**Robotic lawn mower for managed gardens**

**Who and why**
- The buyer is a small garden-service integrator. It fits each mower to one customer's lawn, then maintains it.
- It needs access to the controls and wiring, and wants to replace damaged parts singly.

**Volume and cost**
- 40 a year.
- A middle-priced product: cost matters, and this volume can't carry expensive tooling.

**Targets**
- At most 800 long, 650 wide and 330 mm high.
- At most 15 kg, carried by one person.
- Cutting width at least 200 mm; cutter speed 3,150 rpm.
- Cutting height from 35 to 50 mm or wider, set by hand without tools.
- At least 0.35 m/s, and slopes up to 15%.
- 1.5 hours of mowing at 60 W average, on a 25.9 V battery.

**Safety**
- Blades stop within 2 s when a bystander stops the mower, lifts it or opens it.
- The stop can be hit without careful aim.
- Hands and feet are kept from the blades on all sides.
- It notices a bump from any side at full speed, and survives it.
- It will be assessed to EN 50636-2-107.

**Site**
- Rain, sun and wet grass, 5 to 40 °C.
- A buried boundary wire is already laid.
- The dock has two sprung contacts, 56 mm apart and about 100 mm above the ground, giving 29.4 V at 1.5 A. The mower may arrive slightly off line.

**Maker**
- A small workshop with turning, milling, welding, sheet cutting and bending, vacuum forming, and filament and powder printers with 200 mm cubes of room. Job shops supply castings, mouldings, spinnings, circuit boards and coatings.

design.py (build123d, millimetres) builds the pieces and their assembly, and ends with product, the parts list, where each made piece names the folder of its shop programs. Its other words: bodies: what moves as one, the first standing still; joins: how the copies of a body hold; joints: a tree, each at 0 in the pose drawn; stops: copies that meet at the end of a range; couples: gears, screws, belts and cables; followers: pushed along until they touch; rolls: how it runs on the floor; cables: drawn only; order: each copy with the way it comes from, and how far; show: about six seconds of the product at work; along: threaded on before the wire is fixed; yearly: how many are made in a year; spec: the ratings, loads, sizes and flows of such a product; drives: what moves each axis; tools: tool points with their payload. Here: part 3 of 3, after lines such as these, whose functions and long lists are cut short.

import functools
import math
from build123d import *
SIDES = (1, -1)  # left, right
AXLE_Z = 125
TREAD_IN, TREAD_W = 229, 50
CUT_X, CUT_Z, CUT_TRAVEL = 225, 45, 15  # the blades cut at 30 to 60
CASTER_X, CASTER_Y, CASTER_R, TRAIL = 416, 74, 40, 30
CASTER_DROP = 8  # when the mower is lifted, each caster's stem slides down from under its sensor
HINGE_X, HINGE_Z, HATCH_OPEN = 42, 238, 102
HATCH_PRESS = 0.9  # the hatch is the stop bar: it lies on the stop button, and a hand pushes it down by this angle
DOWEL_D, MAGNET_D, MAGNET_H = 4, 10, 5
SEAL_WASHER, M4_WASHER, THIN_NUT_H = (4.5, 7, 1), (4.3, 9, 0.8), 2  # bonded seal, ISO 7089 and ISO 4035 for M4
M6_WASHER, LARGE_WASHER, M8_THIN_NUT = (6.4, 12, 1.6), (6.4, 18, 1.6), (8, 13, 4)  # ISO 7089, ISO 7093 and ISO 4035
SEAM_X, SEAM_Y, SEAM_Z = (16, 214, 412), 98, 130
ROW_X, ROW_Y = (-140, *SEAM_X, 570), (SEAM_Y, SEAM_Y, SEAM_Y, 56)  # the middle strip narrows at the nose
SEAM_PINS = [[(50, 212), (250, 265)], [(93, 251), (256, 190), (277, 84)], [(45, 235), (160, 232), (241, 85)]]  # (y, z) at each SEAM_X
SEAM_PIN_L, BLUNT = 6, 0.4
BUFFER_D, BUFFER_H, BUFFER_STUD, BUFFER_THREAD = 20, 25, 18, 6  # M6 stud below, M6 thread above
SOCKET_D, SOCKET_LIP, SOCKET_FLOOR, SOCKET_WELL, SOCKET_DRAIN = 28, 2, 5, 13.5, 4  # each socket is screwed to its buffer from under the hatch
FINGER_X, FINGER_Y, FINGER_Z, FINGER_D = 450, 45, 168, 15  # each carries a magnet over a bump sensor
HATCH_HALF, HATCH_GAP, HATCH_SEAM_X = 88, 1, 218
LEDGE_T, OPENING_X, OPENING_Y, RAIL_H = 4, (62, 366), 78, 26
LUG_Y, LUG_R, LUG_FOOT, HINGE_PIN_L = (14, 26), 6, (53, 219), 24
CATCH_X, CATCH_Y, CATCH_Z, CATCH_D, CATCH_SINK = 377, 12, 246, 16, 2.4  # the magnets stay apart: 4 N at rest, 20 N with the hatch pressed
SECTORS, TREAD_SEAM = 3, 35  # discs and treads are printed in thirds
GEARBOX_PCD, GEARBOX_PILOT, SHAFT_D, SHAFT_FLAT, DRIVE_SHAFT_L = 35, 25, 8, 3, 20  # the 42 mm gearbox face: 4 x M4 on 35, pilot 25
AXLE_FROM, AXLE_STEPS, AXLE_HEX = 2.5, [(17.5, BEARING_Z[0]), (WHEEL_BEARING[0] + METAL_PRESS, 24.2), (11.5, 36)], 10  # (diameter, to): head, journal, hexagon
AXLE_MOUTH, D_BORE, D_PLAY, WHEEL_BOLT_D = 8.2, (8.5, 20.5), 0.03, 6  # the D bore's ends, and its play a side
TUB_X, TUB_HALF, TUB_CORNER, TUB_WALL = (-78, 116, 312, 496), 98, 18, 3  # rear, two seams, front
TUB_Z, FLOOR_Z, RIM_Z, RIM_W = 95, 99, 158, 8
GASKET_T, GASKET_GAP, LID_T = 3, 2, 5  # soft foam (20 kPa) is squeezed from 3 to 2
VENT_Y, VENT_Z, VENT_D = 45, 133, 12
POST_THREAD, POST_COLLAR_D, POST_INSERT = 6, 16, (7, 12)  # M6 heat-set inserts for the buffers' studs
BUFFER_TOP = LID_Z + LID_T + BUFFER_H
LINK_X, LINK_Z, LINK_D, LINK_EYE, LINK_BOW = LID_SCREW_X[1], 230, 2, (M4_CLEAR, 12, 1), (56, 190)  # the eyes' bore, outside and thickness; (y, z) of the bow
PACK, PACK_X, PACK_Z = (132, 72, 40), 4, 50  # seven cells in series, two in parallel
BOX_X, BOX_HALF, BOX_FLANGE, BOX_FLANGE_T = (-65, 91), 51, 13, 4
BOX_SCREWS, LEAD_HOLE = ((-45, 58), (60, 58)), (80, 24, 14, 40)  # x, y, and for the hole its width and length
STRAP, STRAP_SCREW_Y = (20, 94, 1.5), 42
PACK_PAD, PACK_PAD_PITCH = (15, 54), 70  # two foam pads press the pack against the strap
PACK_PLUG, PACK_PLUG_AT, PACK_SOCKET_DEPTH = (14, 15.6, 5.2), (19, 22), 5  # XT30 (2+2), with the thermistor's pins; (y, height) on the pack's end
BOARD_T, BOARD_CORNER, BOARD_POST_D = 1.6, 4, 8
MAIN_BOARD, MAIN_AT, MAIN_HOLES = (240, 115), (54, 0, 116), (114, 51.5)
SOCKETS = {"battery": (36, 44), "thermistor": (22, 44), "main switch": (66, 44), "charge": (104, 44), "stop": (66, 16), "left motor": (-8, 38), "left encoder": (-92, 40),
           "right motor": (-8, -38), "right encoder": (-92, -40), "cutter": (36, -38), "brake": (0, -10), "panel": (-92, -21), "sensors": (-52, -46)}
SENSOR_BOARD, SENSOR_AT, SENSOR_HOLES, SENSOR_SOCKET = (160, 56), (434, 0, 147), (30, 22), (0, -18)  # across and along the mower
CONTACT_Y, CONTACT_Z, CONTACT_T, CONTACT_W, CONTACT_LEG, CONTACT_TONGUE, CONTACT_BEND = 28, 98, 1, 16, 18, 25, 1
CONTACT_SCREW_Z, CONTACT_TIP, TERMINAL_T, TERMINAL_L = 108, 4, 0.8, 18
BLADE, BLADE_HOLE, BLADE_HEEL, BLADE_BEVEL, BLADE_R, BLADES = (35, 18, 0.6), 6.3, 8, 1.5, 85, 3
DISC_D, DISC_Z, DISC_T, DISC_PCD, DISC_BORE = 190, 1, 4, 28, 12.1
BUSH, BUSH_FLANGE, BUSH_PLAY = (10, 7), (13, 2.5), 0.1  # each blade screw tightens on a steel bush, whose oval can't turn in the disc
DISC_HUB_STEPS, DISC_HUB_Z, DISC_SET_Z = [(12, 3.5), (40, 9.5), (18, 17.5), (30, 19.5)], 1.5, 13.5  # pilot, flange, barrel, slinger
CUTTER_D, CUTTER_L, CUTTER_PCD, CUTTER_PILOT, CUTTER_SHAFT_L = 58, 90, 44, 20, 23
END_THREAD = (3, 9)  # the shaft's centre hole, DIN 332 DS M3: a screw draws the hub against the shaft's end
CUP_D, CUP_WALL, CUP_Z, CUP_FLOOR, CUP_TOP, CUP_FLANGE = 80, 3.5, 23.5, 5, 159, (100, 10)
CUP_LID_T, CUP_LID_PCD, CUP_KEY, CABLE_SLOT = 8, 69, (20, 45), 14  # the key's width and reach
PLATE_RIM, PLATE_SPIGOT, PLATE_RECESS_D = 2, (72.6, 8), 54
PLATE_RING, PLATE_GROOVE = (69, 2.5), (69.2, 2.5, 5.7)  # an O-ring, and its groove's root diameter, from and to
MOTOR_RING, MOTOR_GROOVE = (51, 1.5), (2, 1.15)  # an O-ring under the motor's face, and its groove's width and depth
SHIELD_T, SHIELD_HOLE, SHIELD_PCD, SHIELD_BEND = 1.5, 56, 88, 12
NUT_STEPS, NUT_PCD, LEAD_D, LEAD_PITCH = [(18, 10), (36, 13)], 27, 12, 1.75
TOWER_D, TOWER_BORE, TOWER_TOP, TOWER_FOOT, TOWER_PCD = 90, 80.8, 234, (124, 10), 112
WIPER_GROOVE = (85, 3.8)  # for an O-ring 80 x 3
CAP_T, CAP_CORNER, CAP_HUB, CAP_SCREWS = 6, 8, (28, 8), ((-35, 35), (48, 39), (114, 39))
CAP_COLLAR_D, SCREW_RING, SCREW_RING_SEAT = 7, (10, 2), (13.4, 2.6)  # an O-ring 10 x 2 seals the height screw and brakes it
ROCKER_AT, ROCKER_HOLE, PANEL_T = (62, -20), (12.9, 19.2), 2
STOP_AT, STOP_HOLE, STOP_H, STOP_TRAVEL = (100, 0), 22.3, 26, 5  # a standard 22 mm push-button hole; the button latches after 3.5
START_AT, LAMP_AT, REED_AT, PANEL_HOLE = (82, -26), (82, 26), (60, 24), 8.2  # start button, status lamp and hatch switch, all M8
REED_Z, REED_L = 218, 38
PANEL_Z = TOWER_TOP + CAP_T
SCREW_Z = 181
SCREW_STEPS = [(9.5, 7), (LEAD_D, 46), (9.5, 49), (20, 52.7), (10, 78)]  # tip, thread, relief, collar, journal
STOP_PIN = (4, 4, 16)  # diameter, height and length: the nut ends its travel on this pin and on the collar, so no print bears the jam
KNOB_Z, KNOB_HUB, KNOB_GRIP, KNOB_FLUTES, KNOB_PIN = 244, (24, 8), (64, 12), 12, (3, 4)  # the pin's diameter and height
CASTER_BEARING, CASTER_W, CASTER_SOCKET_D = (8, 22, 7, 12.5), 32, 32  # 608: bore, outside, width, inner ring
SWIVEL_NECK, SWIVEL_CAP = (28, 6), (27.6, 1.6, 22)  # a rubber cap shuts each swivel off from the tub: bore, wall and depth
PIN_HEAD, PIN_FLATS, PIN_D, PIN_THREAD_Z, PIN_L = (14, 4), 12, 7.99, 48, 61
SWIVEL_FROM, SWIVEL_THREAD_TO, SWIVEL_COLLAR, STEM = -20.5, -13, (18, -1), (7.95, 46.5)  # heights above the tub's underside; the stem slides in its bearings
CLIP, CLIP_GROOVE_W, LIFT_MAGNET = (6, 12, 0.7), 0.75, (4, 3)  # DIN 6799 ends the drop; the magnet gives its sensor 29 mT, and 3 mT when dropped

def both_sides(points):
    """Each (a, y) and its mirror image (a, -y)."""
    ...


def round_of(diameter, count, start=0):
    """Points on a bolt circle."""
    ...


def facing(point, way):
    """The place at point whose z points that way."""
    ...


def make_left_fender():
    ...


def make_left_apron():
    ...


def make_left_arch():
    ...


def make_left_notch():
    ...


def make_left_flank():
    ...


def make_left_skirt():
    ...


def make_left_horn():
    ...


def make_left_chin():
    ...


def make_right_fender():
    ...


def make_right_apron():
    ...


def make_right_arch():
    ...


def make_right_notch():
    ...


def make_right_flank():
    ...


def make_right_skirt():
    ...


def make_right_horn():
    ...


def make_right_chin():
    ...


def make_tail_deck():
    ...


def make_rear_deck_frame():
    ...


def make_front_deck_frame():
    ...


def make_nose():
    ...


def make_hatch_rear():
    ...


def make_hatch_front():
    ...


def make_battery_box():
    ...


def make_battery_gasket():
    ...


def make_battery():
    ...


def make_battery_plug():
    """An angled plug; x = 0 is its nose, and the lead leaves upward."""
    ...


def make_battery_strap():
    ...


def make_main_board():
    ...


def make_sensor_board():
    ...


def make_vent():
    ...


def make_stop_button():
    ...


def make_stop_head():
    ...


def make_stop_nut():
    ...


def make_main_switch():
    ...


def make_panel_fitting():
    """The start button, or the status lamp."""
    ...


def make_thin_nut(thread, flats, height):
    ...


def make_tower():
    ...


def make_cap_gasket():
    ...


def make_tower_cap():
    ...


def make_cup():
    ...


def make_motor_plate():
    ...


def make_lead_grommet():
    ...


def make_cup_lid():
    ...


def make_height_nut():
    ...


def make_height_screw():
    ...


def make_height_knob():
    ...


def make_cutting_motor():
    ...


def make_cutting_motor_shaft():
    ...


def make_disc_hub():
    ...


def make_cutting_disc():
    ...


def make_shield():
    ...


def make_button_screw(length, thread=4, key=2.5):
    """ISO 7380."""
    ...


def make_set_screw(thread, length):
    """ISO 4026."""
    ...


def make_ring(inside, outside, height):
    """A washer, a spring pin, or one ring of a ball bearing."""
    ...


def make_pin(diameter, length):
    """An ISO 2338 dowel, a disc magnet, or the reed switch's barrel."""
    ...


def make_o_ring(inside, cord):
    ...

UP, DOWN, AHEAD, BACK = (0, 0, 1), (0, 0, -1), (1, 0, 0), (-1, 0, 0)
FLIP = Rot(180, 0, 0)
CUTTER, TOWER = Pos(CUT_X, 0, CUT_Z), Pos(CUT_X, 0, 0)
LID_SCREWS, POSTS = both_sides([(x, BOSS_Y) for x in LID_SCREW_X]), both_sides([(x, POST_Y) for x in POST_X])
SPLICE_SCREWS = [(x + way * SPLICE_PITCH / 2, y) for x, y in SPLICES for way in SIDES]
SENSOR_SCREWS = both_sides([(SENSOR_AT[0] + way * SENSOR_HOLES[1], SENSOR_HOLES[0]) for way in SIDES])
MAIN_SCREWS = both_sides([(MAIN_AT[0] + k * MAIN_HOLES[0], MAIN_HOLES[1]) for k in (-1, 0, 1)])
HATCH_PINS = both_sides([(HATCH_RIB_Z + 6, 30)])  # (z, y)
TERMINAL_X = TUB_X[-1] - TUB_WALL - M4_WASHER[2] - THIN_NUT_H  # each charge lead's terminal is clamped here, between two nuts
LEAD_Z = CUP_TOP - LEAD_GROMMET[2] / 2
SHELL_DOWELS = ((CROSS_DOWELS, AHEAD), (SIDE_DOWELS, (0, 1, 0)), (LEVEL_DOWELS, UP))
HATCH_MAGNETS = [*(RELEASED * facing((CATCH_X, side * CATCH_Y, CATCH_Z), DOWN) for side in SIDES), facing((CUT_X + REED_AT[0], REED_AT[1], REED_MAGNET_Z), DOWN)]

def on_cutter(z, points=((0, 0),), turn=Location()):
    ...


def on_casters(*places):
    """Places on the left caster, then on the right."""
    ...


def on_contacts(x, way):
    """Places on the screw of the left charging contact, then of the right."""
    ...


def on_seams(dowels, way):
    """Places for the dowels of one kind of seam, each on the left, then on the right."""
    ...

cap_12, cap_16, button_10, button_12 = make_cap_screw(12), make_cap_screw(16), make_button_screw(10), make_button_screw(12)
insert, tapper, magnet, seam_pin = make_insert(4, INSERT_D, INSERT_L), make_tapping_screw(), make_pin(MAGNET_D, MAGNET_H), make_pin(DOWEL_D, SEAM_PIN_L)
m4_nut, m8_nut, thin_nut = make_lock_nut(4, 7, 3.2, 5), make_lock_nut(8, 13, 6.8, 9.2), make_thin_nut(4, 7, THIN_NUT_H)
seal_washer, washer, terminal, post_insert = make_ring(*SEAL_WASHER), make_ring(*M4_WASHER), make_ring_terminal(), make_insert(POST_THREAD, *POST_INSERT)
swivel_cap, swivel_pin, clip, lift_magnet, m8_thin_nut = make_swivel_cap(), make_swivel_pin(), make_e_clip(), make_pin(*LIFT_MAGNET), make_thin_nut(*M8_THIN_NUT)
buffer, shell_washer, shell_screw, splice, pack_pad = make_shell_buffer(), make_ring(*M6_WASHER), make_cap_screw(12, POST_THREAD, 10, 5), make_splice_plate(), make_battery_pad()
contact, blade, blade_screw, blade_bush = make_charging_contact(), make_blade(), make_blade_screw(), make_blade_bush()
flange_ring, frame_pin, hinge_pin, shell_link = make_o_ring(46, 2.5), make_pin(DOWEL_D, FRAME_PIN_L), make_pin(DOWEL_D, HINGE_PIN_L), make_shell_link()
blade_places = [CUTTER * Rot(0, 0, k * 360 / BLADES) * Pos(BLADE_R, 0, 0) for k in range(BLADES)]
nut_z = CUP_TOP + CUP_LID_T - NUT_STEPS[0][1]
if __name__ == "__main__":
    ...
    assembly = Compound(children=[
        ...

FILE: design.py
        *[place * lift_magnet for place in on_casters(Pos(0, 0, TUB_Z + STEM[1] - LIFT_MAGNET[1]))],  # Lift magnet
        *[place * swivel_cap for place in on_casters(Pos(0, 0, TUB_Z + CASTER_W - SWIVEL_NECK[1]))],  # Swivel cap

        TOWER * make_tower(),  # Tower-1
        TOWER * Pos(0, 0, FLOOR_Z + WIPER_GROOVE[1] / 2) * make_o_ring(CUP_D, 3),  # Wiper ring-1
        *[TOWER * facing((x, y, FLOOR_Z), DOWN) * insert for x, y in round_of(TOWER_PCD, 4, 45)],  # Tower insert
        *[TOWER * facing((x, y, TUB_Z), DOWN) * button_12 for x, y in round_of(TOWER_PCD, 4, 45)],  # Tower screw
        TOWER * Pos(0, 0, TOWER_TOP - GASKET_GAP) * make_cap_gasket(),  # Cap gasket-1
        TOWER * Pos(0, 0, TOWER_TOP) * make_tower_cap(),  # Tower cap-1
        TOWER * Pos(0, 0, TOWER_TOP + CAP_HUB[1] - SCREW_RING_SEAT[1] / 2) * make_o_ring(*SCREW_RING),  # Screw O-ring-1
        *[TOWER * Pos(x, y, TOWER_TOP + 3) * tapper for x, y in both_sides(CAP_SCREWS)],  # Cap screw
        TOWER * Pos(*ROCKER_AT, TOWER_TOP + PANEL_T) * Rot(0, 0, 90) * make_main_switch(),  # Main switch-1
        TOWER * Pos(*STOP_AT, PANEL_Z) * make_stop_button(),  # Stop button-1
        TOWER * Pos(*STOP_AT, PANEL_Z) * make_stop_head(),  # Stop button head-1
        TOWER * facing((*STOP_AT, TOWER_TOP), DOWN) * make_stop_nut(),  # Stop button nut-1
        TOWER * Pos(*START_AT, PANEL_Z) * make_panel_fitting(),  # Start button-1
        TOWER * Pos(*START_AT, TOWER_TOP - 2) * make_thin_nut(8, 10, 2),  # Start button nut-1
        TOWER * Pos(*LAMP_AT, PANEL_Z) * make_panel_fitting(),  # Status lamp-1
        TOWER * Pos(*LAMP_AT, TOWER_TOP - 2) * make_thin_nut(8, 10, 2),  # Status lamp nut-1
        TOWER * Pos(*REED_AT, REED_Z) * make_pin(8, REED_L),  # Hatch switch-1
        *[TOWER * Pos(*REED_AT, z) * m8_thin_nut for z in (PANEL_Z, TOWER_TOP - M8_THIN_NUT[2])],  # Hatch switch nut
        TOWER * Pos(0, 0, SCREW_Z) * make_height_screw(),  # Height screw-1
        TOWER * Pos(0, 0, TOWER_TOP + CAP_HUB[1]) * make_ring(10.5, 20, 2),  # Thrust washer-1
        TOWER * Pos(0, 0, KNOB_Z) * make_height_knob(),  # Height knob-1
        TOWER * facing((-KNOB_HUB[0] / 2, 0, KNOB_Z + KNOB_PIN[1]), AHEAD) * make_ring(0.6 * KNOB_PIN[0], KNOB_PIN[0], KNOB_HUB[0]),  # Knob pin-1
        TOWER * facing((-STOP_PIN[2] / 2, 0, SCREW_Z + STOP_PIN[1]), AHEAD) * make_ring(0.6 * STOP_PIN[0], STOP_PIN[0], STOP_PIN[2]),  # Stop pin-1

        CUTTER * make_cup(),  # Motor cup-1
        CUTTER * Pos(0, 0, CUP_TOP) * make_cup_lid(),  # Cup lid-1
        *[place * tapper for place in on_cutter(CUP_TOP + 3, round_of(CUP_LID_PCD, 3, 60))],  # Cup screw
        CUTTER * Pos(0, 0, nut_z) * make_height_nut(),  # Height nut-1
        *[place * tapper for place in on_cutter(nut_z + NUT_STEPS[1][1], round_of(NUT_PCD, 3))],  # Nut screw
        CUTTER * Pos(0, 0, CUP_Z + CUP_FLOOR) * FLIP * make_cutting_motor(),  # Cutting motor-1
        CUTTER * Pos(0, 0, CUP_Z + CUP_FLOOR) * FLIP * make_cutting_motor_shaft(),  # Cutting motor shaft-1
        CUTTER * Pos(0, 0, CUP_Z) * make_motor_plate(),  # Motor plate-1
        CUTTER * Pos(0, 0, CUP_Z + sum(PLATE_GROOVE[1:]) / 2) * make_o_ring(*PLATE_RING),  # Plate O-ring-1
        CUTTER * Pos(0, 0, CUP_Z + CUP_FLOOR - MOTOR_GROOVE[1] / 2) * make_o_ring(*MOTOR_RING),  # Motor O-ring-1
        CUTTER * facing(((CUP_D - CUP_WALL) / 2 - 0.2, 0, LEAD_Z), AHEAD) * make_lead_grommet(),  # Lead grommet-1
        *[place * cap_12 for place in on_cutter(CUP_Z, round_of(CUTTER_PCD, 4, 45), FLIP)],  # Cutting motor screw, thread lock
        *[place * insert for place in on_cutter(CUP_Z, round_of(SHIELD_PCD, 4), FLIP)],  # Shield insert
        CUTTER * Pos(0, 0, CUP_Z - PLATE_RIM - SHIELD_T) * FLIP * make_shield(),  # Blade shield-1
        *[place * button_10 for place in on_cutter(CUP_Z - PLATE_RIM - SHIELD_T, round_of(SHIELD_PCD, 4), FLIP)],  # Shield screw, nylon patch
        CUTTER * Pos(0, 0, DISC_HUB_Z) * make_disc_hub(),  # Disc hub-1
        CUTTER * facing((0, 0, DISC_HUB_Z), DOWN) * make_button_screw(10, END_THREAD[0], 2),  # Disc end screw, nylon patch-1
        CUTTER * facing((-SHAFT_FLAT - 6, 0, DISC_HUB_Z + DISC_SET_Z), BACK) * make_set_screw(4, 6),  # Disc set screw, thread lock-1
        CUTTER * Pos(0, 0, DISC_Z) * make_cutting_disc(),  # Cutting disc-1
        *[place * button_10 for place in on_cutter(DISC_Z, round_of(DISC_PCD, 3), FLIP)],  # Disc screw, nylon patch
        *[place * Pos(0, 0, 0.05) * blade for place in blade_places],  # Blade
        *[place * Pos(0, 0, DISC_Z) * FLIP * blade_screw for place in blade_places],  # Blade screw
        *[place * Pos(0, 0, DISC_Z) * blade_bush for place in blade_places],  # Blade bush

        make_battery_box(),  # Battery box-1
        *[Pos(PACK_X + side * PACK_PAD_PITCH / 2, 0, PACK_Z - GASKET_GAP) * pack_pad for side in SIDES],  # Battery pad
        Pos(PACK_X, 0, PACK_Z) * make_battery(),  # Battery-1
        Pos(PACK_X + PACK[0] / 2 - PACK_SOCKET_DEPTH, PACK_PLUG_AT[0], PACK_Z + PACK_PLUG_AT[1]) * make_battery_plug(),  # Battery plug-1
        Pos(PACK_X, 0, PACK_Z + PACK[2]) * make_battery_strap(),  # Battery strap-1
        *[Pos(PACK_X, side * STRAP_SCREW_Y, PACK_Z + PACK[2] + STRAP[2]) * tapper for side in SIDES],  # Strap screw
        Pos(0, 0, TUB_Z - GASKET_GAP) * make_battery_gasket(),  # Battery gasket-1
        *[facing((x, y, TUB_Z), DOWN) * insert for x, y in both_sides(BOX_SCREWS)],  # Box insert
        *[facing((x, y, TUB_Z - GASKET_GAP - BOX_FLANGE_T - 2), DOWN) * cap_16 for x, y in both_sides(BOX_SCREWS)],  # Box screw
        Pos(MAIN_AT) * make_main_board(),  # Main board-1
        *[Pos(x, y, MAIN_AT[2] + BOARD_T) * tapper for x, y in MAIN_SCREWS],  # Main board screw
        Plane(SENSOR_AT, x_dir=(0, 1, 0), z_dir=DOWN).location * Pos(0, 0, -BOARD_T) * make_sensor_board(),  # Sensor board-1
        *[Pos(x, y, SENSOR_AT[2] + BOARD_T) * tapper for x, y in SENSOR_SCREWS],  # Sensor board screw
        *[Pos(TUB_X[-1], side * CONTACT_Y, CONTACT_Z) * contact for side in SIDES],  # Charging contact
        *[place * seal_washer for place in on_contacts(TUB_X[-1] + CONTACT_T, AHEAD)],  # Contact seal washer
        *[place * cap_16 for place in on_contacts(TUB_X[-1] + CONTACT_T + SEAL_WASHER[2], AHEAD)],  # Contact screw
        *[place * washer for place in on_contacts(TUB_X[-1] - TUB_WALL, BACK)],  # Contact washer
        *[place * thin_nut for place in on_contacts(TERMINAL_X + THIN_NUT_H, BACK)],  # Contact nut
        *[place * terminal for place in on_contacts(TERMINAL_X, BACK)],  # Ring terminal
        *[place * m4_nut for place in on_contacts(TERMINAL_X - TERMINAL_T, BACK)],  # Terminal nut
        facing((TUB_X[0], VENT_Y, VENT_Z), BACK) * make_vent(),  # Vent-1
        facing((TUB_X[0] + TUB_WALL, VENT_Y, VENT_Z), AHEAD) * make_thin_nut(VENT_D, 17, 4),  # Vent nut-1

        make_tail_deck(),  # Tail deck-1
        make_rear_deck_frame(),  # Rear deck frame-1
        make_front_deck_frame(),  # Front deck frame-1
        make_nose(),  # Nose-1
        make_left_fender(),  # Left fender-1
        make_left_apron(),  # Left apron-1
        make_left_arch(),  # Left arch-1
        make_left_notch(),  # Left notch-1
        make_left_flank(),  # Left flank-1
        make_left_skirt(),  # Left skirt-1
        make_left_horn(),  # Left horn-1
        make_left_chin(),  # Left chin-1
        make_right_fender(),  # Right fender-1
        make_right_apron(),  # Right apron-1
        make_right_arch(),  # Right arch-1
        make_right_notch(),  # Right notch-1
        make_right_flank(),  # Right flank-1
        make_right_skirt(),  # Right skirt-1

        make_right_horn(),  # Right horn-1
        make_right_chin(),  # Right chin-1
        *[place * seam_pin for place in on_seams(*SHELL_DOWELS[0])],  # Shell dowel
        *[place * seam_pin for place in on_seams(*SHELL_DOWELS[1])],  # Side dowel
        *[place * seam_pin for place in on_seams(*SHELL_DOWELS[2])],  # Level dowel
        *[Pos(x, y, BUFFER_TOP + SOCKET_FLOOR) * shell_washer for x, y in POSTS],  # Shell washer
        *[Pos(x, y, BUFFER_TOP + SOCKET_FLOOR + M6_WASHER[2]) * shell_screw for x, y in POSTS],  # Shell screw, nylon patch
        *[Pos(LINK_X, 0, 0) * Rot(0, 0, turn) * shell_link for turn in (0, 180)],  # Shell link
        *[facing((LINK_X, side * OPENING_Y, LINK_Z), (0, -side, 0)) * insert for side in SIDES],  # Link insert
        *[facing((LINK_X, side * (OPENING_Y - LINK_EYE[2]), LINK_Z), (0, -side, 0)) * button_10 for side in SIDES],  # Link screw, nylon patch
        *[Pos(FINGER_X, side * FINGER_Y, FINGER_Z) * magnet for side in SIDES],  # Sensor magnet
        *[Pos(CATCH_X, side * CATCH_Y, CATCH_Z - CATCH_SINK - MAGNET_H) * magnet for side in SIDES],  # Catch magnet
        *[facing((HINGE_X, side * LUG_Y[0], HINGE_Z), (0, side, 0)) * hinge_pin for side in SIDES],  # Hinge pin
        make_hatch_rear(),  # Hatch rear-1
        make_hatch_front(),  # Hatch front-1
        *[facing((HATCH_SEAM_X - SEAM_PIN_L / 2, y, z), AHEAD) * seam_pin for z, y in HATCH_PINS],  # Hatch dowel
        *[place * Pos(0, 0, -MAGNET_H) * magnet for place in HATCH_MAGNETS],  # Hatch magnet
    ])


# ================================================================ product
def n(name, first, last=None):
    """The names of copies first to last of a piece."""
    return [f"{name}-{k}" for k in range(first, (last or first) + 1)]


def put(copies, way=UP, travel=20):
    return {"put": copies, "from": list(way), "travel": travel}


def made(name, material, finish, **more):
    return {name: {"folder": name.lower().replace(" ", "_"), "material": material, "finish": finish, **more}}


def thread(male, d, pitch, start, end):
    return {"male": male, "d": d, "pitch": pitch, "from": list(start), "to": list(end)}


def tapped(points, top, bottom):
    return [thread(False, 4, 0.7, (x, y, top), (x, y, bottom)) for x, y in points]


WHITE, GREY, BLACK, DARK = "#f2f2f2 paint", "#b4b4b4 plastic", "#222222 plastic", "#3c3f42 plastic"
HANDS = (("Left", 1), ("Right", -1))
MIDDLE_SECTIONS = ["Tail deck", "Rear deck frame", "Front deck frame", "Nose"]
SIDE_ROWS = [["fender", "apron"], ["arch", "notch"], ["flank", "skirt"], ["horn", "chin"]]
SHELL_SECTIONS = MIDDLE_SECTIONS + [f"{hand} {name}" for hand, _ in HANDS for row in SIDE_ROWS for name in row]
GEARMOTOR = "brushed DC gear motor 42 mm, 24 V 15 W, 212:1, 31 rpm, 2.5 N m, with Hall encoder and suppression capacitors"
CUTTING_MOTOR = "brushed motor 58 mm, 24 V DC 45 W, 3150 rpm, 0.14 N m, ball bearings, shaft end tapped M3, with suppression capacitors"
STOP_BUTTON = "emergency stop button 22 mm, latching, two normally closed contacts, 30 V DC 10 A, IP65"
STANDARD = {
    "INSERT M4x8": ["Frame insert", "Lid insert", "Pod insert", "Flange insert", "Wheel insert", "Tower insert", "Shield insert", "Box insert", "Link insert"],
    "ISO4762 M4x12": ["Flange screw, nylon patch", "Gearmotor screw, thread lock", "Cutting motor screw, thread lock"],
    "ISO4762 M4x16": ["Pod screw, nylon patch", "Box screw", "Contact screw"], "ISO4762 M6x12": ["Shell screw, nylon patch"],
    "ISO7380 M3x10": ["Disc end screw, nylon patch"], "ISO7380 M4x10": ["Frame screw", "Shield screw, nylon patch", "Disc screw, nylon patch", "Link screw, nylon patch"],
    "ISO7380 M4x12": ["Lid screw", "Tower screw"], "ISO10642 M4x12": ["Wheel screw, nylon patch"], "ISO4017 M6x12": ["Wheel bolt, nylon patch"],
    "TAPPING 2.9x9.5": ["Cap screw", "Cup screw", "Nut screw", "Strap screw", "Main board screw", "Sensor board screw"],
    "ISO4026 M4x6": ["Disc set screw, thread lock"], "DIN6799 6": ["Swivel clip"],
    "ISO10511 M4": ["Terminal nut"], "ISO7040 M8": ["Caster nut"], "ISO4035 M4": ["Contact nut"], "ISO4035 M8": ["Swivel nut, thread lock", "Hatch switch nut"],
    "ISO7089 M4": ["Contact washer"], "ISO7089 M6": ["Shell washer"], "ISO7089 M10": ["Thrust washer"], "INSERT M6x12": ["Post insert"],
    "ISO2338 4x6": ["Shell dowel", "Side dowel", "Level dowel", "Hatch dowel"], "ISO2338 4x12": ["Tub dowel"], "ISO2338 4x24": ["Hinge pin"],
    "ORING 46x2.5": ["Flange O-ring"], "ORING 80x3": ["Wiper ring"], "ORING 10x2": ["Screw O-ring"], "ORING 69x2.5": ["Plate O-ring"], "ORING 51x1.5": ["Motor O-ring"],
    "MAGNET 10x5": ["Sensor magnet", "Catch magnet", "Hatch magnet"], "MAGNET 4x3": ["Lift magnet"],
    "SWITCH rocker": ["Main switch"],
}
ALUMINIUM, STAINLESS = "aluminium 6061-T6", "stainless steel 303"
A2 = {"material": "stainless steel 304", "finish": "stainless steel"}  # the fasteners stand in the wet

pieces = {
    **{key: value for name in SHELL_SECTIONS for key, value in made(name, "ASA", WHITE).items()},
    **made("Hatch rear", "ASA", BLACK), **made("Hatch front", "ASA", "red plastic"),  # the stop, with STOP painted on it in white
    **made("Wheel sector", "PETG", GREY), **made("Hub cap", "PETG", GREY), **made("Tread", "PETG", BLACK),
    **made("Caster fork", "PETG", DARK), **made("Caster wheel", "PETG", BLACK),
    **{key: value for name in ("Tub rear", "Tub middle", "Tub front", "Battery box", "Tower", "Tower cap", "Motor cup", "Cup lid", "Height knob")
       for key, value in made(name, "PETG", DARK).items()},
    **made("Motor pod", "ASA", DARK),  # it stays stiff to 95 deg C, round a motor that works hard
    **made("Lid", "ASA", DARK), **made("Cutting disc", "PC", BLACK),
    **made("Lid gasket", "foam", "black foam"), **made("Tower gasket", "foam", "black foam"),
    **made("Cap gasket", "foam", "black foam"), **made("Battery gasket", "foam", "black foam"), **made("Battery pad", "foam", "black foam"),
    **made("Motor flange", ALUMINIUM, "aluminium"), **made("Motor plate", ALUMINIUM, "aluminium"),
    **made("Short spacer", ALUMINIUM, "aluminium"), **made("Long spacer", ALUMINIUM, "aluminium"),
    **made("Wheel hub", ALUMINIUM, "aluminium"),
    **made("Wheel axle", STAINLESS, "stainless steel", threads=[thread(False, WHEEL_BOLT_D, 1, (0, 0, AXLE_STEPS[2][1]), (0, 0, AXLE_STEPS[1][1]))]),
    **made("Blade bush", STAINLESS, "stainless steel", threads=tapped([(0, 0)], 0, DISC_T + BUSH_FLANGE[1])),
    **made("Disc hub", ALUMINIUM, "aluminium", threads=[thread(False, 4, 0.7, (-DISC_HUB_STEPS[2][0] / 2, 0, DISC_SET_Z), (-SHAFT_D / 2, 0, DISC_SET_Z)),
                                                        *tapped(round_of(DISC_PCD, 3), DISC_HUB_STEPS[0][1], DISC_HUB_STEPS[1][1])]),
    **made("Height screw", STAINLESS, "stainless steel", threads=[thread(True, LEAD_D, LEAD_PITCH, (0, 0, SCREW_STEPS[0][1]), (0, 0, SCREW_STEPS[1][1]))]),
    **made("Height nut", "brass C360", "brass", threads=[thread(False, LEAD_D, LEAD_PITCH, (0, 0, 0), (0, 0, NUT_STEPS[1][1]))]),
    **made("Caster pin", STAINLESS, "stainless steel", threads=[thread(True, 8, 1.25, (0, 0, PIN_L), (0, 0, PIN_THREAD_Z))]),
    **made("Swivel pin", STAINLESS, "stainless steel", threads=[thread(True, 8, 1.25, (0, 0, SWIVEL_FROM), (0, 0, SWIVEL_THREAD_TO))]),
    **made("Blade shield", "aluminium 3003-H14", "aluminium"), **made("Battery strap", **A2), **made("Splice plate", **A2),
    **made("Charging contact", "brass C260", "nickel"),
    **made("Main board", "FR4", "green"), **made("Sensor board", "FR4", "green"),
    **{name: {"bought": size, **(A2 if size.startswith(("ISO", "DIN", "TAPPING")) else {})} for size, names in STANDARD.items() for name in names},
    **{f"{name} bearing {ring}": {"bought": f"sealed ball bearing {size}", "material": "bearing steel 100Cr6", "finish": "steel"}
       for name, size in (("Swivel", "608-2RS"), ("Caster", "608-2RS"), ("Wheel", "6802-2RS")) for ring in ("outer", "inner")},
    "Gearmotor": {"bought": GEARMOTOR, "material": "steel", "finish": "zinc steel", "grams": 720, "threads": tapped(round_of(GEARBOX_PCD, 4, 45), 0, -8)},
    "Gearmotor shaft": {"bought": GEARMOTOR, "material": "steel", "finish": "steel", "grams": 15},
    "Cutting motor": {"bought": CUTTING_MOTOR, "material": "steel", "finish": "zinc steel", "grams": 820, "threads": tapped(round_of(CUTTER_PCD, 4, 45), 0, -9)},
    "Cutting motor shaft": {"bought": CUTTING_MOTOR, "material": "steel", "finish": "steel", "grams": 14,
                            "threads": [thread(False, END_THREAD[0], 0.5, (0, 0, CUTTER_SHAFT_L), (0, 0, CUTTER_SHAFT_L - END_THREAD[1]))]},
    "Battery": {"bought": "lithium-ion battery pack 7S2P, 25.9 V 4.5 Ah, with protection board, thermistor and XT30 (2+2) socket", "material": "plastic", "finish": "#1f5fbf plastic", "grams": 750},
    "Battery plug": {"bought": "XT30 (2+2) plug, angled, 15 A, with two signal pins", "material": "plastic", "finish": "yellow plastic", "grams": 2},
    "Ring terminal": {"bought": "crimp ring terminal M4, 0.5 to 1.5 mm2, tinned", "material": "copper", "finish": "tin", "grams": 1},
    **{name: {"bought": "bonded seal M4, 4.5 x 7 x 1, stainless steel with NBR lip", **A2} for name in ("Gearmotor seal washer", "Contact seal washer")},
    **{name: {"bought": f"spring pin ISO 8752 {size}", "material": "stainless spring steel 301", "finish": "stainless steel"}
       for name, size in (("Knob pin", "3 x 24"), ("Stop pin", "4 x 16"))},
    "Swivel cap": {"bought": "rubber end cap for 28 mm tube, 22 deep, EPDM", "material": "rubber EPDM", "finish": "black rubber", "grams": 5},
    "Lead grommet": {"bought": "cable grommet, slit, 4 mm cable, 8 mm hole, EPDM", "material": "rubber EPDM", "finish": "black rubber", "grams": 1},
    "Vent": {"bought": "membrane vent plug M12 x 1.5, IP67", "material": "plastic", "finish": "black plastic", "grams": 3, "threads": [thread(True, VENT_D, 1.5, (0, 0, 0), (0, 0, -9))]},
    "Vent nut": {"bought": "panel nut M12 x 1.5", "material": "plastic", "finish": "black plastic", "grams": 1, "threads": [thread(False, VENT_D, 1.5, (0, 0, 0), (0, 0, 4))]},
    "Blade": {"bought": "mower razor blade 35 x 18 x 0.6, hardened, two edges", "material": "stainless steel 420", "finish": "stainless steel", "grams": 3},
    "Blade screw": {"bought": "blade shoulder screw M4 x 7, shoulder 6 x 1, class 10.9, zinc flake, nylon patch", "material": "bolt steel 23MnB4", "finish": "zinc steel", "grams": 2,
                    "threads": [thread(True, 4, 0.7, (0, 0, 0), (0, 0, -7))]},
    "Wheel washer": {"bought": "large washer ISO 7093, 6.4 x 18 x 1.6", **A2},
    "Swivel washer": {"bought": "large washer ISO 7093, 8.4 x 24 x 2", **A2},
    "Shell link": {"bought": "stainless wire rope 2 mm, 78 long, with a crimped M4 eye at each end", **A2},
    "Shell buffer": {"bought": "rubber buffer 20 x 25, 45 Shore A, bonded to stainless end plates with M6 x 18 stud and M6 thread", "material": "rubber CR", "finish": "black rubber", "grams": 22,
                     "threads": [thread(True, POST_THREAD, 1, (0, 0, 0), (0, 0, -BUFFER_STUD)), thread(False, POST_THREAD, 1, (0, 0, BUFFER_H), (0, 0, BUFFER_H - BUFFER_THREAD))]},
    "Service plug": {"bought": "blanking grommet for a 90 mm hole in a 5 mm panel, EPDM", "material": "rubber EPDM", "finish": "black rubber", "grams": 26},
    "Stop button": {"bought": STOP_BUTTON, "material": "plastic", "finish": "yellow plastic", "grams": 30, "threads": [thread(True, 22, 1, (0, 0, 0), (0, 0, -14))]},
    "Stop button head": {"bought": STOP_BUTTON, "material": "plastic", "finish": "red plastic", "grams": 10},
    "Start button": {"bought": "push button M8, momentary, 24 V 0.5 A, IP67", "material": "plastic", "finish": "green plastic", "grams": 2, "threads": [thread(True, 8, 0.75, (0, 0, 0), (0, 0, -9))]},
    "Status lamp": {"bought": "panel LED M8, 2 V 20 mA, IP67", "material": "plastic", "finish": "orange plastic", "grams": 2, "threads": [thread(True, 8, 0.75, (0, 0, 0), (0, 0, -9))]},
    **{name: {"bought": "panel nut M8 x 0.75", "material": "brass", "finish": "nickel", "threads": [thread(False, 8, 0.75, (0, 0, 0), (0, 0, 2))]} for name in ("Start button nut", "Status lamp nut")},
    "Hatch switch": {"bought": "reed switch in an M8 x 38 barrel, normally open, 0.5 A, IP67", "material": "plastic", "finish": "black plastic", "grams": 4,
                     "threads": [thread(True, 8, 1.25, (0, 0, 0), (0, 0, REED_L))]},
    "Stop button nut": {"bought": "panel nut M22 x 1", "material": "plastic", "finish": "black plastic", "grams": 2, "threads": [thread(False, 22, 1, (0, 0, 0), (0, 0, 5))]},
}

bodies = {
    "chassis": ["Tub middle-1"],
    "hatch": ["Hatch rear-1", "Hatch front-1", *n("Hatch dowel", 1, 2), *n("Hatch magnet", 1, 3)],
    "stop button": ["Stop button head-1"],
    "height knob": ["Height screw-1", "Height knob-1", "Knob pin-1", "Stop pin-1"],
    "cutter": ["Motor cup-1", "Cup lid-1", *n("Cup screw", 1, 3), "Height nut-1", *n("Nut screw", 1, 3), "Cutting motor-1", *n("Cutting motor screw, thread lock", 1, 4),
               "Motor plate-1", "Plate O-ring-1", "Motor O-ring-1", "Lead grommet-1", *n("Shield insert", 1, 4), "Blade shield-1", *n("Shield screw, nylon patch", 1, 4)],
    "disc": ["Cutting motor shaft-1", "Disc hub-1", "Disc end screw, nylon patch-1", "Disc set screw, thread lock-1", "Cutting disc-1", *n("Disc screw, nylon patch", 1, 3),
             *n("Blade screw", 1, 3), *n("Blade bush", 1, 3)],
    **{f"blade {k}": n("Blade", k) for k in range(1, BLADES + 1)},
}
joints = [
    {"name": "cutting height", "type": "slide", "on": "chassis", "moves": "cutter", "at": [CUT_X, 0, CUT_Z], "axis": UP, "range": [-CUT_TRAVEL, CUT_TRAVEL]},
    {"name": "height knob", "type": "hinge", "on": "chassis", "moves": "height knob", "at": [CUT_X, 0, KNOB_Z], "axis": DOWN,
     "range": [-CUT_TRAVEL * 360 / LEAD_PITCH, CUT_TRAVEL * 360 / LEAD_PITCH]},
    # The disc turns clockwise as seen from above, so that the grass's drag tightens its end screw
    {"name": "disc", "type": "hinge", "on": "cutter", "moves": "disc", "at": [CUT_X, 0, CUT_Z], "axis": DOWN},
    *({"name": f"blade {k}", "type": "hinge", "on": "disc", "moves": f"blade {k}", "at": [CUT_X + x, y, CUT_Z], "axis": UP}
      for k, (x, y) in enumerate(round_of(2 * BLADE_R, BLADES), 1)),
    # Magnets hold the hatch on the stop button, and its weight holds it open past upright
    {"name": "hatch", "type": "hinge", "on": "chassis", "moves": "hatch", "at": [HINGE_X, 0, HINGE_Z], "axis": [0, -1, 0], "range": [-HATCH_PRESS, HATCH_OPEN], "holds_by": "hand"},
    {"name": "stop button", "type": "slide", "on": "chassis", "moves": "stop button", "at": [CUT_X + STOP_AT[0], STOP_AT[1], PANEL_Z], "axis": UP, "range": [-STOP_TRAVEL, 0]},
]
stops = [
    {"joint": "cutting height", "at": -CUT_TRAVEL, "between": ["Height nut-1", "Stop pin-1"]},
    {"joint": "cutting height", "at": CUT_TRAVEL, "between": ["Height nut-1", "Height screw-1"]},
    {"joint": "hatch", "at": -HATCH_PRESS, "between": ["Hatch front-1", "Front deck frame-1"]},
    {"joint": "hatch", "at": HATCH_OPEN, "between": ["Hatch rear-1", "Rear deck frame-1"]},
]
joins = [
    ["Tub rear-1", "Tub middle-1", "glue"], ["Tub front-1", "Tub middle-1", "glue"],
    *([dowel, "Tub middle-1", "glue"] for dowel in n("Tub dowel", 1, 4)),
    # All inserts are knurled and melted in, not pressed
    *([insert, "Tub rear-1", "press"] for insert in n("Pod insert", 1, 8) + n("Box insert", 1, 4)),
    *([f"{name}-{k}", "Tub rear-1" if x < TUB_X[1] else "Tub middle-1" if x < TUB_X[2] else "Tub front-1", "press"]
      for name, points in (("Frame insert", SPLICE_SCREWS), ("Lid insert", LID_SCREWS), ("Post insert", POSTS)) for k, (x, _) in enumerate(points, 1)),
    *([insert, "Tower-1", "press"] for insert in n("Tower insert", 1, 4)),
    *([insert, "Motor cup-1", "press"] for insert in n("Shield insert", 1, 4)),
    ["Knob pin-1", "Height screw-1", "press"], ["Stop pin-1", "Height screw-1", "press"],
    ["Tower gasket-1", "Tower-1", "glue"], *([pad, "Battery box-1", "glue"] for pad in n("Battery pad", 1, 2)),
    # Rubber rings and caps hold by their own squeeze, the plug by its sprung contacts; all come off by hand
    ["Wiper ring-1", "Tower-1", "press"], ["Screw O-ring-1", "Tower cap-1", "press"], ["Battery plug-1", "Battery-1", "press"],
    *([cap, "Tub front-1", "press"] for cap in n("Swivel cap", 1, 2)), ["Service plug-1", "Lid-1", "snap"],
    *([bush, "Cutting disc-1", "glue"] for bush in n("Blade bush", 1, 3)),  # with epoxy, which polycarbonate bears
    # Screws, nuts and the switch's clips hold these; the "glue" is a bed of sealant that keeps water out
    ["Tower-1", "Tub middle-1", "glue"], *([pod, "Tub rear-1", "glue"] for pod in n("Motor pod", 1, 2)),
    *([f"{name}-1", "Tower cap-1", "glue"] for name in ("Main switch", "Stop button", "Start button", "Status lamp", "Hatch switch")), ["Vent-1", "Tub rear-1", "glue"],
    *([contact, "Tub front-1", "glue"] for contact in n("Charging contact", 1, 2)),
    ["Hatch rear-1", "Hatch front-1", "glue"], *([part, "Hatch front-1", "glue"] for part in n("Hatch dowel", 1, 2) + n("Hatch magnet", 1, 3)),
    *([f"{a}-1", f"{b}-1", "glue"] for a, b in zip(MIDDLE_SECTIONS, MIDDLE_SECTIONS[1:])),
    *([pin, "Rear deck frame-1", "glue"] for pin in n("Hinge pin", 1, 2)),
    *([insert, "Rear deck frame-1", "press"] for insert in n("Link insert", 1, 2)),
    *([part, "Front deck frame-1", "glue"] for part in n("Catch magnet", 1, 2)),
    *([part, "Nose-1", "glue"] for part in n("Sensor magnet", 1, 2)),
]
drive_steps, caster_steps, wheel_steps, shell_rows = [], [], [], [[put([f"{name}-1"])] for name in MIDDLE_SECTIONS]

for k, (hand, side) in enumerate(HANDS, 1):
    low, out, inward = hand.lower(), (0, side, 0), (0, -side, 0)
    two, three, four = (2 * k - 1, 2 * k), (3 * k - 2, 3 * k), (4 * k - 3, 4 * k)
    sectors, treads, swivel, axle = n("Wheel sector", *three), n("Tread", *three), *two
    bodies[f"{low} wheel"] = [f"Gearmotor shaft-{k}", *n("Wheel bearing inner", *two), f"Wheel axle-{k}", f"Wheel hub-{k}", f"Wheel washer-{k}", f"Wheel bolt, nylon patch-{k}",
                              f"Hub cap-{k}", *n("Wheel insert", *four), *n("Wheel screw, nylon patch", *four), *sectors, *treads]
    bodies[f"{low} swivel"] = [*n("Swivel bearing inner", *two), f"Long spacer-{swivel}"]
    bodies[f"{low} caster"] = [f"Caster fork-{k}", f"Swivel pin-{k}", f"Swivel washer-{k}", f"Swivel nut, thread lock-{k}", f"Swivel clip-{k}", f"Lift magnet-{k}",
                               f"Caster pin-{k}", f"Caster nut-{k}", f"Long spacer-{axle}", *n("Short spacer", *two), *n("Caster bearing inner", *two)]
    bodies[f"{low} caster wheel"] = [f"Caster wheel-{k}", *n("Caster bearing outer", *two)]
    joints += [
        {"name": f"{low} wheel", "type": "hinge", "on": "chassis", "moves": f"{low} wheel", "at": [0, side * (TREAD_IN + TREAD_W / 2), AXLE_Z], "axis": [0, 1, 0]},
        {"name": f"{low} caster", "type": "hinge", "on": "chassis", "moves": f"{low} swivel", "at": [CASTER_X, side * CASTER_Y, TUB_Z], "axis": UP},
        {"name": f"{low} caster drop", "type": "slide", "on": f"{low} swivel", "moves": f"{low} caster", "at": [CASTER_X, side * CASTER_Y, TUB_Z], "axis": DOWN,
         "range": [0, CASTER_DROP], "holds_by": "load", "lifted": True},
        {"name": f"{low} caster wheel", "type": "hinge", "on": f"{low} caster", "moves": f"{low} caster wheel", "at": [CASTER_X - TRAIL, side * CASTER_Y, CASTER_R], "axis": [0, 1, 0]},
    ]
    stops += [
        {"joint": f"{low} caster drop", "at": 0, "between": [f"Swivel pin-{k}", f"Swivel bearing inner-{swivel}"]},
        {"joint": f"{low} caster drop", "at": CASTER_DROP, "between": [f"Swivel clip-{k}", f"Swivel bearing inner-{axle}"]},
    ]
    joins += [
        *([insert, f"Motor pod-{k}", "press"] for insert in n("Flange insert", *four)),
        *([ring, f"Motor flange-{k}", "press"] for ring in n("Wheel bearing outer", *two)), *([ring, f"Wheel axle-{k}", "press"] for ring in n("Wheel bearing inner", *two)),
        [f"Swivel clip-{k}", f"Swivel pin-{k}", "snap"], [f"Lift magnet-{k}", f"Swivel pin-{k}", "glue"],
        *([insert, f"Hub cap-{k}", "press"] for insert in n("Wheel insert", *four)),
        *([sector, f"Hub cap-{k}", "glue"] for sector in sectors), *([a, b, "glue"] for a, b in zip(sectors, sectors[1:] + sectors[:1])),
        *([tread, sector, "glue"] for j, tread in enumerate(treads) for sector in (sectors[j], sectors[(j + 1) % SECTORS])),
        *([ring, "Tub front-1", "press"] for ring in n("Swivel bearing outer", *two)), *([ring, f"Caster wheel-{k}", "press"] for ring in n("Caster bearing outer", *two)),
    ]
    for row, (middle, names) in enumerate(zip(MIDDLE_SECTIONS, SIDE_ROWS)):
        upper, lower = (f"{hand} {name}-1" for name in names)
        side_pins, level_pins = ([f"{name}-{4 * row + k}", f"{name}-{4 * row + k + 2}"] for name in ("Side dowel", "Level dowel"))
        joins += [[upper, f"{middle}-1", "glue"], [upper, lower, "glue"], *([pin, f"{middle}-1", "glue"] for pin in side_pins), *([pin, upper, "glue"] for pin in level_pins)]
        if row in (0, len(SIDE_ROWS) - 1):  # tail and nose reach down to the hem
            joins.append([lower, f"{middle}-1", "glue"])
        if row:
            joins.append([upper, f"{hand} {SIDE_ROWS[row - 1][0]}-1", "glue"])
        if row > 1:
            joins.append([lower, f"{hand} {SIDE_ROWS[row - 1][1]}-1", "glue"])
        shell_rows[row] += [{"group": f"{low} side {row}", "steps": [put([upper]), put(level_pins, DOWN, 10), put([lower], DOWN)]},
                            put(side_pins, out, 10), put([f"@{low} side {row}"], out, 30)]
    drive_steps += [
        put(n("Pod insert", *four), out), put([f"Motor pod-{k}"], out), put(n("Pod screw, nylon patch", *four), out), put(n("Flange insert", *four), out),
        {"group": f"{low} axle", "steps": [put([f"Wheel axle-{k}"]), put([f"Wheel bearing outer-{2 * k - 1}", f"Wheel bearing inner-{2 * k - 1}"], out, 40)]},
        {"group": f"{low} drive", "steps": [
            put([f"Motor flange-{k}"]), put([f"@{low} axle"], inward, 50), put([f"Wheel bearing outer-{2 * k}", f"Wheel bearing inner-{2 * k}"], out), put([f"Flange O-ring-{k}"], inward),
            put([f"Gearmotor-{k}", f"Gearmotor shaft-{k}"], inward, 40), put(n("Gearmotor seal washer", *four), out, 35), put(n("Gearmotor screw, thread lock", *four), out, 45)]},
        put([f"@{low} drive"], out, 145), put(n("Flange screw, nylon patch", *four), out),
    ]
    caster_steps += [
        put([f"Swivel bearing outer-{swivel}", f"Swivel bearing inner-{swivel}"], DOWN), put([f"Long spacer-{swivel}"], UP, 40),
        put([f"Swivel bearing outer-{axle}", f"Swivel bearing inner-{axle}"]),
        {"group": f"{low} caster wheel", "steps": [
            put([f"Caster wheel-{k}"]), put([f"Caster bearing outer-{swivel}", f"Caster bearing inner-{swivel}"], (0, -1, 0)), put([f"Long spacer-{axle}"], (0, 1, 0), 40),
            put([f"Caster bearing outer-{axle}", f"Caster bearing inner-{axle}"], (0, 1, 0))]},
        {"group": f"{low} caster", "steps": [
            put([f"Caster fork-{k}"]), put([f"Swivel pin-{k}"], UP, 25), put([f"Swivel washer-{k}"], DOWN, 55), put([f"Swivel nut, thread lock-{k}"], DOWN, 55), put([f"Lift magnet-{k}"]),
            put([f"@{low} caster wheel"], DOWN, 60), put(n("Short spacer", *two), DOWN, 50), put([f"Caster pin-{k}"], (0, -1, 0), 70), put([f"Caster nut-{k}"], (0, 1, 0))]},
        put([f"@{low} caster"], DOWN, 60), {"put": [f"Swivel clip-{k}"], "path": [[-14, 0, 0], [0, 0, 40]]}, put([f"Swivel cap-{k}"], UP, 45),
    ]
    wheel_steps += [
        {"group": f"{low} wheel", "steps": [
            put([f"Hub cap-{k}"]), put(n("Wheel insert", *four), inward), *(put([sector], inward, 60) for sector in sectors), *(put([tread], out, 60) for tread in treads),
            put([f"Wheel hub-{k}"], inward), put(n("Wheel screw, nylon patch", *four), inward)]},
        put([f"@{low} wheel"], out, 90), put([f"Wheel washer-{k}"], out, 55), put([f"Wheel bolt, nylon patch-{k}"], out, 65),
    ]

# Dowels stand in each row of the shell before the next row goes on.
shell_steps, first = [*shell_rows[0]], 1
for row, pins in enumerate(SEAM_PINS, 1):
    dowels = n("Shell dowel", first, first + 2 * len(pins) - 1)
    for dowel, (z, y) in zip(dowels, both_sides([(z, y) for y, z in pins])):
        name = MIDDLE_SECTIONS[row] if abs(y) < ROW_Y[row] else f"{'Left' if y > 0 else 'Right'} {SIDE_ROWS[row][z < SEAM_Z]}"
        joins.append([dowel, f"{name}-1", "glue"])
    shell_steps += [put(dowels, AHEAD), {"group": f"shell row {row}", "steps": shell_rows[row]}, put([f"@shell row {row}"], AHEAD, 30)]
    first += len(dowels)

order = [
    put(["Tub middle-1"]), put(n("Tub dowel", 1, 2), BACK), put(n("Tub dowel", 3, 4), AHEAD), put(["Tub rear-1"], BACK), put(["Tub front-1"], AHEAD),
    put(n("Frame insert", 1, 8), DOWN), put(n("Splice plate", 1, 4), DOWN), put(n("Frame screw", 1, 8), DOWN),
    put(n("Lid insert", 1, 8)), put(n("Post insert", 1, 4)), put(n("Box insert", 1, 4), DOWN),
    *drive_steps, *caster_steps,
    *(put(n(name, 1, 2), AHEAD) for name in ("Charging contact", "Contact seal washer", "Contact screw")),
    *(put(n(name, 1, 2), BACK, 14) for name in ("Contact washer", "Contact nut", "Ring terminal", "Terminal nut")),
    put(["Vent-1"], BACK), put(["Vent nut-1"], AHEAD, 12),
    put(["Sensor board-1"]), put(n("Sensor board screw", 1, 4)),
    put(["Main board-1"], UP, 60), put(n("Main board screw", 1, 6)),
    {"group": "tower", "steps": [put(["Tower-1"]), put(n("Tower insert", 1, 4), DOWN), put(["Wiper ring-1"], DOWN)]},
    {"put": ["@tower"], "path": [[0, 0, 3], [12, 0, 0], [0, 0, 80]]}, put(n("Tower screw", 1, 4), DOWN),
    {"group": "cutting motor", "steps": [
        put(["Motor plate-1"]), put(["Plate O-ring-1", "Motor O-ring-1"]), put(["Cutting motor-1", "Cutting motor shaft-1"], UP, 35),
        put(n("Cutting motor screw, thread lock", 1, 4), DOWN), put(["Disc hub-1"], DOWN), put(["Disc end screw, nylon patch-1"], DOWN), put(["Disc set screw, thread lock-1"], BACK)]},
    {"group": "cup", "steps": [
        put(["Motor cup-1"]), put(n("Shield insert", 1, 4), DOWN), put(["@cutting motor"], DOWN, 100), put(["Blade shield-1"], DOWN, 30), put(n("Shield screw, nylon patch", 1, 4), DOWN)]},
    put(["@cup"], DOWN, 120), put(["Lead grommet-1"], UP, 45),
    {"group": "cup lid", "steps": [put(["Cup lid-1"]), put(["Height nut-1"]), put(n("Nut screw", 1, 3)), put(["Height screw-1"], UP, 40), put(["Stop pin-1"], BACK)]},
    put(["@cup lid"], UP, 60), put(n("Cup screw", 1, 3), UP, 40),
    put(["Lid gasket-1"]), put(["Tower gasket-1"], UP, 110), put(["Lid-1"], UP, 110), put(n("Shell link", 1, 2)), put(n("Lid screw", 1, 8)), put(["Service plug-1"]), put(n("Shell buffer", 1, 4)),
    {"group": "cap", "steps": [
        put(["Tower cap-1"]), put(["Main switch-1", "Start button-1", "Status lamp-1", "Screw O-ring-1"], UP, 25), put(["Start button nut-1", "Status lamp nut-1"], DOWN),
        put(["Hatch switch-1"], UP, 30), put(["Hatch switch nut-1"]), put(["Hatch switch nut-2"], DOWN),
        put(["Stop button-1", "Stop button head-1"], UP, 45), put(["Stop button nut-1"], DOWN, 35)]},
    put(["Cap gasket-1"], UP, 50), put(["@cap"], UP, 50), put(n("Cap screw", 1, 6)), put(["Thrust washer-1"], UP, 25), put(["Height knob-1"], UP, 25), put(["Knob pin-1"], BACK, 30),
    {"group": "pack", "steps": [put(["Battery-1"]), put(["Battery plug-1"], AHEAD, 10)]},
    {"group": "battery box", "steps": [
        put(["Battery box-1"]), put(n("Battery pad", 1, 2), UP, 50), put(["@pack"], UP, 50), put(["Battery strap-1"]), put(n("Strap screw", 1, 2)), put(["Battery gasket-1"])]},
    {"put": ["@battery box"], "path": [[0, 0, -8], [-10, 0, 0], [0, 0, -50]]}, put(n("Box screw", 1, 4), DOWN),
    {"group": "hatch", "steps": [put(["Hatch front-1"]), put(n("Hatch magnet", 1, 3), DOWN), put(n("Hatch dowel", 1, 2), BACK, 12), put(["Hatch rear-1"], BACK)]},
    {"group": "shell", "steps": [*shell_steps, put(n("Sensor magnet", 1, 2), DOWN), put(n("Catch magnet", 1, 2)),
                                 *(put([f"Link insert-{k}"], (0, -side, 0)) for k, side in enumerate(SIDES, 1))]},
    put(["@shell"], UP, 240), put(n("Shell washer", 1, 4), UP, 80), put(n("Shell screw, nylon patch", 1, 4), UP, 90),
    *(put([f"Link screw, nylon patch-{k}"], (0, -side, 0)) for k, side in enumerate(SIDES, 1)), put(["@hatch"], UP, 60),
    *({"put": [f"Hinge pin-{k}"], "path": [[0, -side * (HINGE_PIN_L + 2), 0], [-190, 0, 0]]} for k, side in enumerate(SIDES, 1)),
    *wheel_steps,
    {"group": "disc", "steps": [put(["Cutting disc-1"]), put(n("Blade bush", 1, 3)), put(n("Blade", 1, 3), DOWN), put(n("Blade screw", 1, 3), DOWN)]},
    put(["@disc"], DOWN), put(n("Disc screw, nylon patch", 1, 3), DOWN),
]


def cable(d, finish, *points):
    """Each point is (place, way), or (body, place, way) off the chassis."""
    return {"d": d, "finish": finish, "through": [list(p) if len(p) == 3 else ["chassis", *p] for p in points]}


def plug(name):
    """Where a cable enters its plug on the main board."""
    return (MAIN_AT[0] + SOCKETS[name][0], SOCKETS[name][1], MAIN_AT[2] + BOARD_T + 9), DOWN


def over(name, dx, dy):
    """The crown of a cable's arch, on its way to that plug."""
    (x, y, z), _ = plug(name)
    return (x - dx, y - dy, z + 20), (dx, dy, 0)


def from_panel(at, z, dy=0):
    """Where a lead leaves a switch or lamp under the tower's cap."""
    return (CUT_X + at[0], at[1] + dy, z), DOWN


# Rails, all from the pack (25.9 V, 29.4 V full) through a 10 A fuse and the main switch:
#   VBAT, 25.9 V, 5 A running and 10 A peak: battery lead and main switch lead, 2 x 1.25 mm2 each, on VH plugs.
#   VMOT, VBAT behind the stop button (stop lead, 2 x 1.25 mm2, VH): the three motor stages; the button's first contact cuts all three.
#   RELAY_HIGH, VMOT behind the button's second contact (brake lead, 2 x 0.25 mm2, XH), 15 mA: relay K1, which the coasting motor thus can't hold in.
#   +5V, 0.5 A, from VBAT by a converter: controller, port expander, clock, buzzer, encoders and sensor board. +3V3, 20 mA: tilt sensor and radio; the sensor board makes its own.
# CHARGE, 29.4 V, 1.5 A from the dock: contacts, charge leads of 0.75 mm2 (VH), 3 A fuse, shunt, charge switch Q6, diode, and the pack's side of the main switch,
#   so that the main switch makes a docked mower dead too. The controller reads the dock's voltage, the current and the pack's thermistor (2 x 0.25 mm2, XH).
#   The dock with its sprung contacts, its charger and the boundary wire's sender is a product of its own
# Left and right gearmotor: bridges U1 and U2, 1 A running and 2.5 A peak, motor leads 2 x 1 mm2 (VH); their encoders: counter inputs, 4-core leads.
# Cutting motor: MOSFET Q5 and relay K1, 2.5 A running and 5 A peak, cutter lead 2 x 1 mm2 (VH) in a slack loop; when K1 drops, 1 ohm brakes it in 1.6 s.
#   K1 drops without the controller when the hatch is pressed or opened, when both casters drop, when the tilt switch opens, and when the sensor lead or the panel lead breaks.
# Boundary coils: analogue inputs; two lift sensors: port expander and K1's drive; two bump sensors: I2C; all by the sensor lead, 8 x 0.14 mm2 (XH).
# Start button, status lamp and hatch switch: panel leads of 2 x 0.14 mm2 into one XH plug. Tilt sensor, tilt switch, clock, buzzer and radio (for times and PIN): on the main board.
cables = [
    # the battery leads' loop under the board lets the box come down far enough to unplug the pack
    cable(4, "red rubber", ((PACK_X + PACK[0] / 2 + 6, PACK_PLUG_AT[0] - 3, PACK_Z + PACK_PLUG_AT[1] + 8), UP), ((79, 15, 96), (0, -0.2, 1)), ((62, 10, 109), BACK), ((42, 25, 108), (0, 1, 0)),
          ((62, 40, 107), AHEAD), ((88, 60, 107), (0.2, 1, 0)), ((92, 80, 126), UP), over("battery", 0, -18), plug("battery")),
    cable(2.5, "grey rubber", ((PACK_X + PACK[0] / 2 + 6, PACK_PLUG_AT[0] + 4, PACK_Z + PACK_PLUG_AT[1] + 8), UP), ((79, 23, 96), (0, -0.2, 1)), ((62, 16, 103), BACK), ((36, 30, 103), (0, 1, 0)),
          ((58, 43, 103), AHEAD), ((75, 62, 107), (0.1, 1, 0.2)), ((76, 70, 122), UP), ((76, 64, 134), (0, -0.6, 1)), over("thermistor", 0, -10), plug("thermistor")),
    cable(4, "red rubber", from_panel(ROCKER_AT, TOWER_TOP - 15, 3.5), ((CUT_X + 76, -8, 190), (0.2, 0.3, -1)), ((CUT_X + 76, 9, 150), (0, 0.3, -1)), ((288, 32, 122), (-0.6, 0.8, -0.2)),
          ((235, 66, 120), BACK), ((170, 62, 138), (-1, -0.2, 0.3)), over("main switch", -19, -5), plug("main switch")),
    cable(4, "yellow rubber", from_panel(STOP_AT, PANEL_Z - 34, 4), ((CUT_X + 98, 14, 155), (-0.1, 0.3, -1)), ((296, 42, 132), (-0.8, 0.6, 0)), ((232, 56, 134), BACK),
          ((175, 38, 142), (-1, -0.5, 0.1)), over("stop", -19, -8), plug("stop")),
    cable(2.5, "yellow rubber", from_panel(STOP_AT, PANEL_Z - 34, -4), ((CUT_X + 98, -14, 155), (-0.1, -0.3, -1)), ((296, -40, 132), (-0.8, -0.6, 0)), ((232, -53, 134), BACK),
          ((170, -30, 144), (-1, 0.4, 0)), over("brake", -18, 2), plug("brake")),
    cable(4, "black rubber", ("cutter", (CUT_X + 10, 14, CUT_Z + CUP_Z + CUP_FLOOR + CUTTER_L), UP), ("cutter", (CUT_X + 15, 8, CUT_Z + LEAD_Z - 8), (0.6, -0.5, 0.8)),
          ("cutter", (CUT_X + 33, 0, CUT_Z + LEAD_Z), AHEAD), ("cutter", (CUT_X + 44, 0, CUT_Z + LEAD_Z), AHEAD), ((CUT_X + 66, -3, 152), DOWN),
          ((284, -28, 117), (-0.5, -0.8, -0.2)), ((235, -64, 117), BACK),
          ((165, -66, 134), (-1, 0, 0.3)), over("cutter", -18, 10), plug("cutter")),
    *(cable(d, finish, start, ((CUT_X + 88, -23 + 2.5 * k, 158), DOWN), ((298, -49 + 2.5 * k, 138), (-0.8, -0.6, 0)), ((232, -63 + 2.5 * k, 141), BACK),
            ((110, -31 + 2.5 * k, 150), (-1, 0.1, 0)), over("panel", -18, 4 - 2.5 * k), plug("panel"))
      for k, (d, finish, start) in enumerate(((3, "grey rubber", from_panel(START_AT, PANEL_Z - 17)), (1.5, "red rubber", from_panel(LAMP_AT, PANEL_Z - 17, -0.8)),
                                              (1.5, "black rubber", from_panel(LAMP_AT, PANEL_Z - 17, 0.8)), (3, "grey rubber", from_panel(REED_AT, REED_Z))))),
    cable(5, "grey rubber", ((SENSOR_AT[0] - SENSOR_BOARD[1] / 2, SENSOR_SOCKET[0], SENSOR_AT[2] - 3), BACK), ((370, -30, 134), (-1, -1, -0.1)), ((310, -66, 138), (-1, -0.2, 0)),
          ((220, -70, 143), BACK), ((110, -58, 148), (-1, 0.1, 0)), over("sensors", -19, 2), plug("sensors")),
    *(cable(2.5, finish, ((TERMINAL_X - TERMINAL_T - 1, side * CONTACT_Y + TERMINAL_L, CONTACT_SCREW_Z), (0, 1, 0)), ((TERMINAL_X - 14, side * CONTACT_Y + TERMINAL_L + 11, CONTACT_SCREW_Z + 1), BACK),
            ((440, 30 + 17 * side, 120), (-1, 0.1, 0.1)), ((310, 64 + 2 * side, 134), (-1, 0.2, 0)),
            ((220, 70 + 2 * side, 138), BACK), over("charge", -18, -9 - 2 * side), plug("charge")) for side, finish in zip(SIDES, ("red rubber", "black rubber"))),
    *(cable(3.5, "red rubber", ((15, side * 66, AXLE_Z + 15), (1, 0, 0.7)), over(f"{hand.lower()} motor", 8, -side * 15), plug(f"{hand.lower()} motor")) for hand, side in HANDS),
    *(cable(3, "grey rubber", ((-15, side * 66, AXLE_Z + 15), (-1, -side * 0.3, 0.7)), over(f"{hand.lower()} encoder", -6, -side * 14), plug(f"{hand.lower()} encoder")) for hand, side in HANDS),
]

product = {
    "name": "Robotic lawn mower",
    "yearly": 40,
    "pieces": pieces,
    "bodies": bodies,
    "joins": joins,
    "joints": joints,
    "stops": stops,
    "followers": [{"joint": "stop button", "between": ["Stop button head-1", "Hatch front-1"], "toward": 1}],
    "couples": [{"follows": "cutting height", "drive": "height knob", "ratio": LEAD_PITCH / 360, "between": ["Height nut-1", "Height screw-1"]}],
    "drives": [
        *({"joint": f"{hand.lower()} wheel", "by": [f"Gearmotor-{k}", f"Gearmotor shaft-{k}"], "rated": 2.5, "peak": 6, "speed": 186, "brake": False} for k, (hand, _) in enumerate(HANDS, 1)),
        {"joint": "disc", "by": ["Cutting motor-1", "Cutting motor shaft-1"], "rated": 0.14, "peak": 0.28, "speed": 18900, "brake": False},
    ],
    "tools": [{"on": "Cutting disc-1", "at": [CUT_X, 0, CUT_Z + DISC_Z], "payload_kg": 0}],
    "rolls": {"along": AHEAD, "wheels": [["left wheel", *n("Tread", 1, 3)], ["right wheel", *n("Tread", 4, 6)],
                                         ["left caster wheel", "Caster wheel-1"], ["right caster wheel", "Caster wheel-2"]]},
    "cables": cables,
    "order": order,
    "show": [
        {"move": {"hatch": 90}, "seconds": 0.8},
        {"move": {"height knob": -1800}, "seconds": 1},
        {"move": {"hatch": 0}, "seconds": 0.7},
        {"move": {"roll": 800, "disc": 3600}, "seconds": 2, "steady": True},
        {"move": {"left caster": 180, "right caster": -180, "disc": 4680}, "seconds": 0.6, "steady": True},
        {"move": {"roll": 400, "disc": 6480}, "seconds": 1, "steady": True},
        {"move": {"hatch": -HATCH_PRESS, "disc": 6840}, "seconds": 0.5},
    ],
    "spec": {
        "size": [694, 583, 291],
        "grams": 12000,
        "volts": 25.9, "watts": 60, "run_hours": 1.5, "use": "outdoor", "rpm": 3150,
    },
}
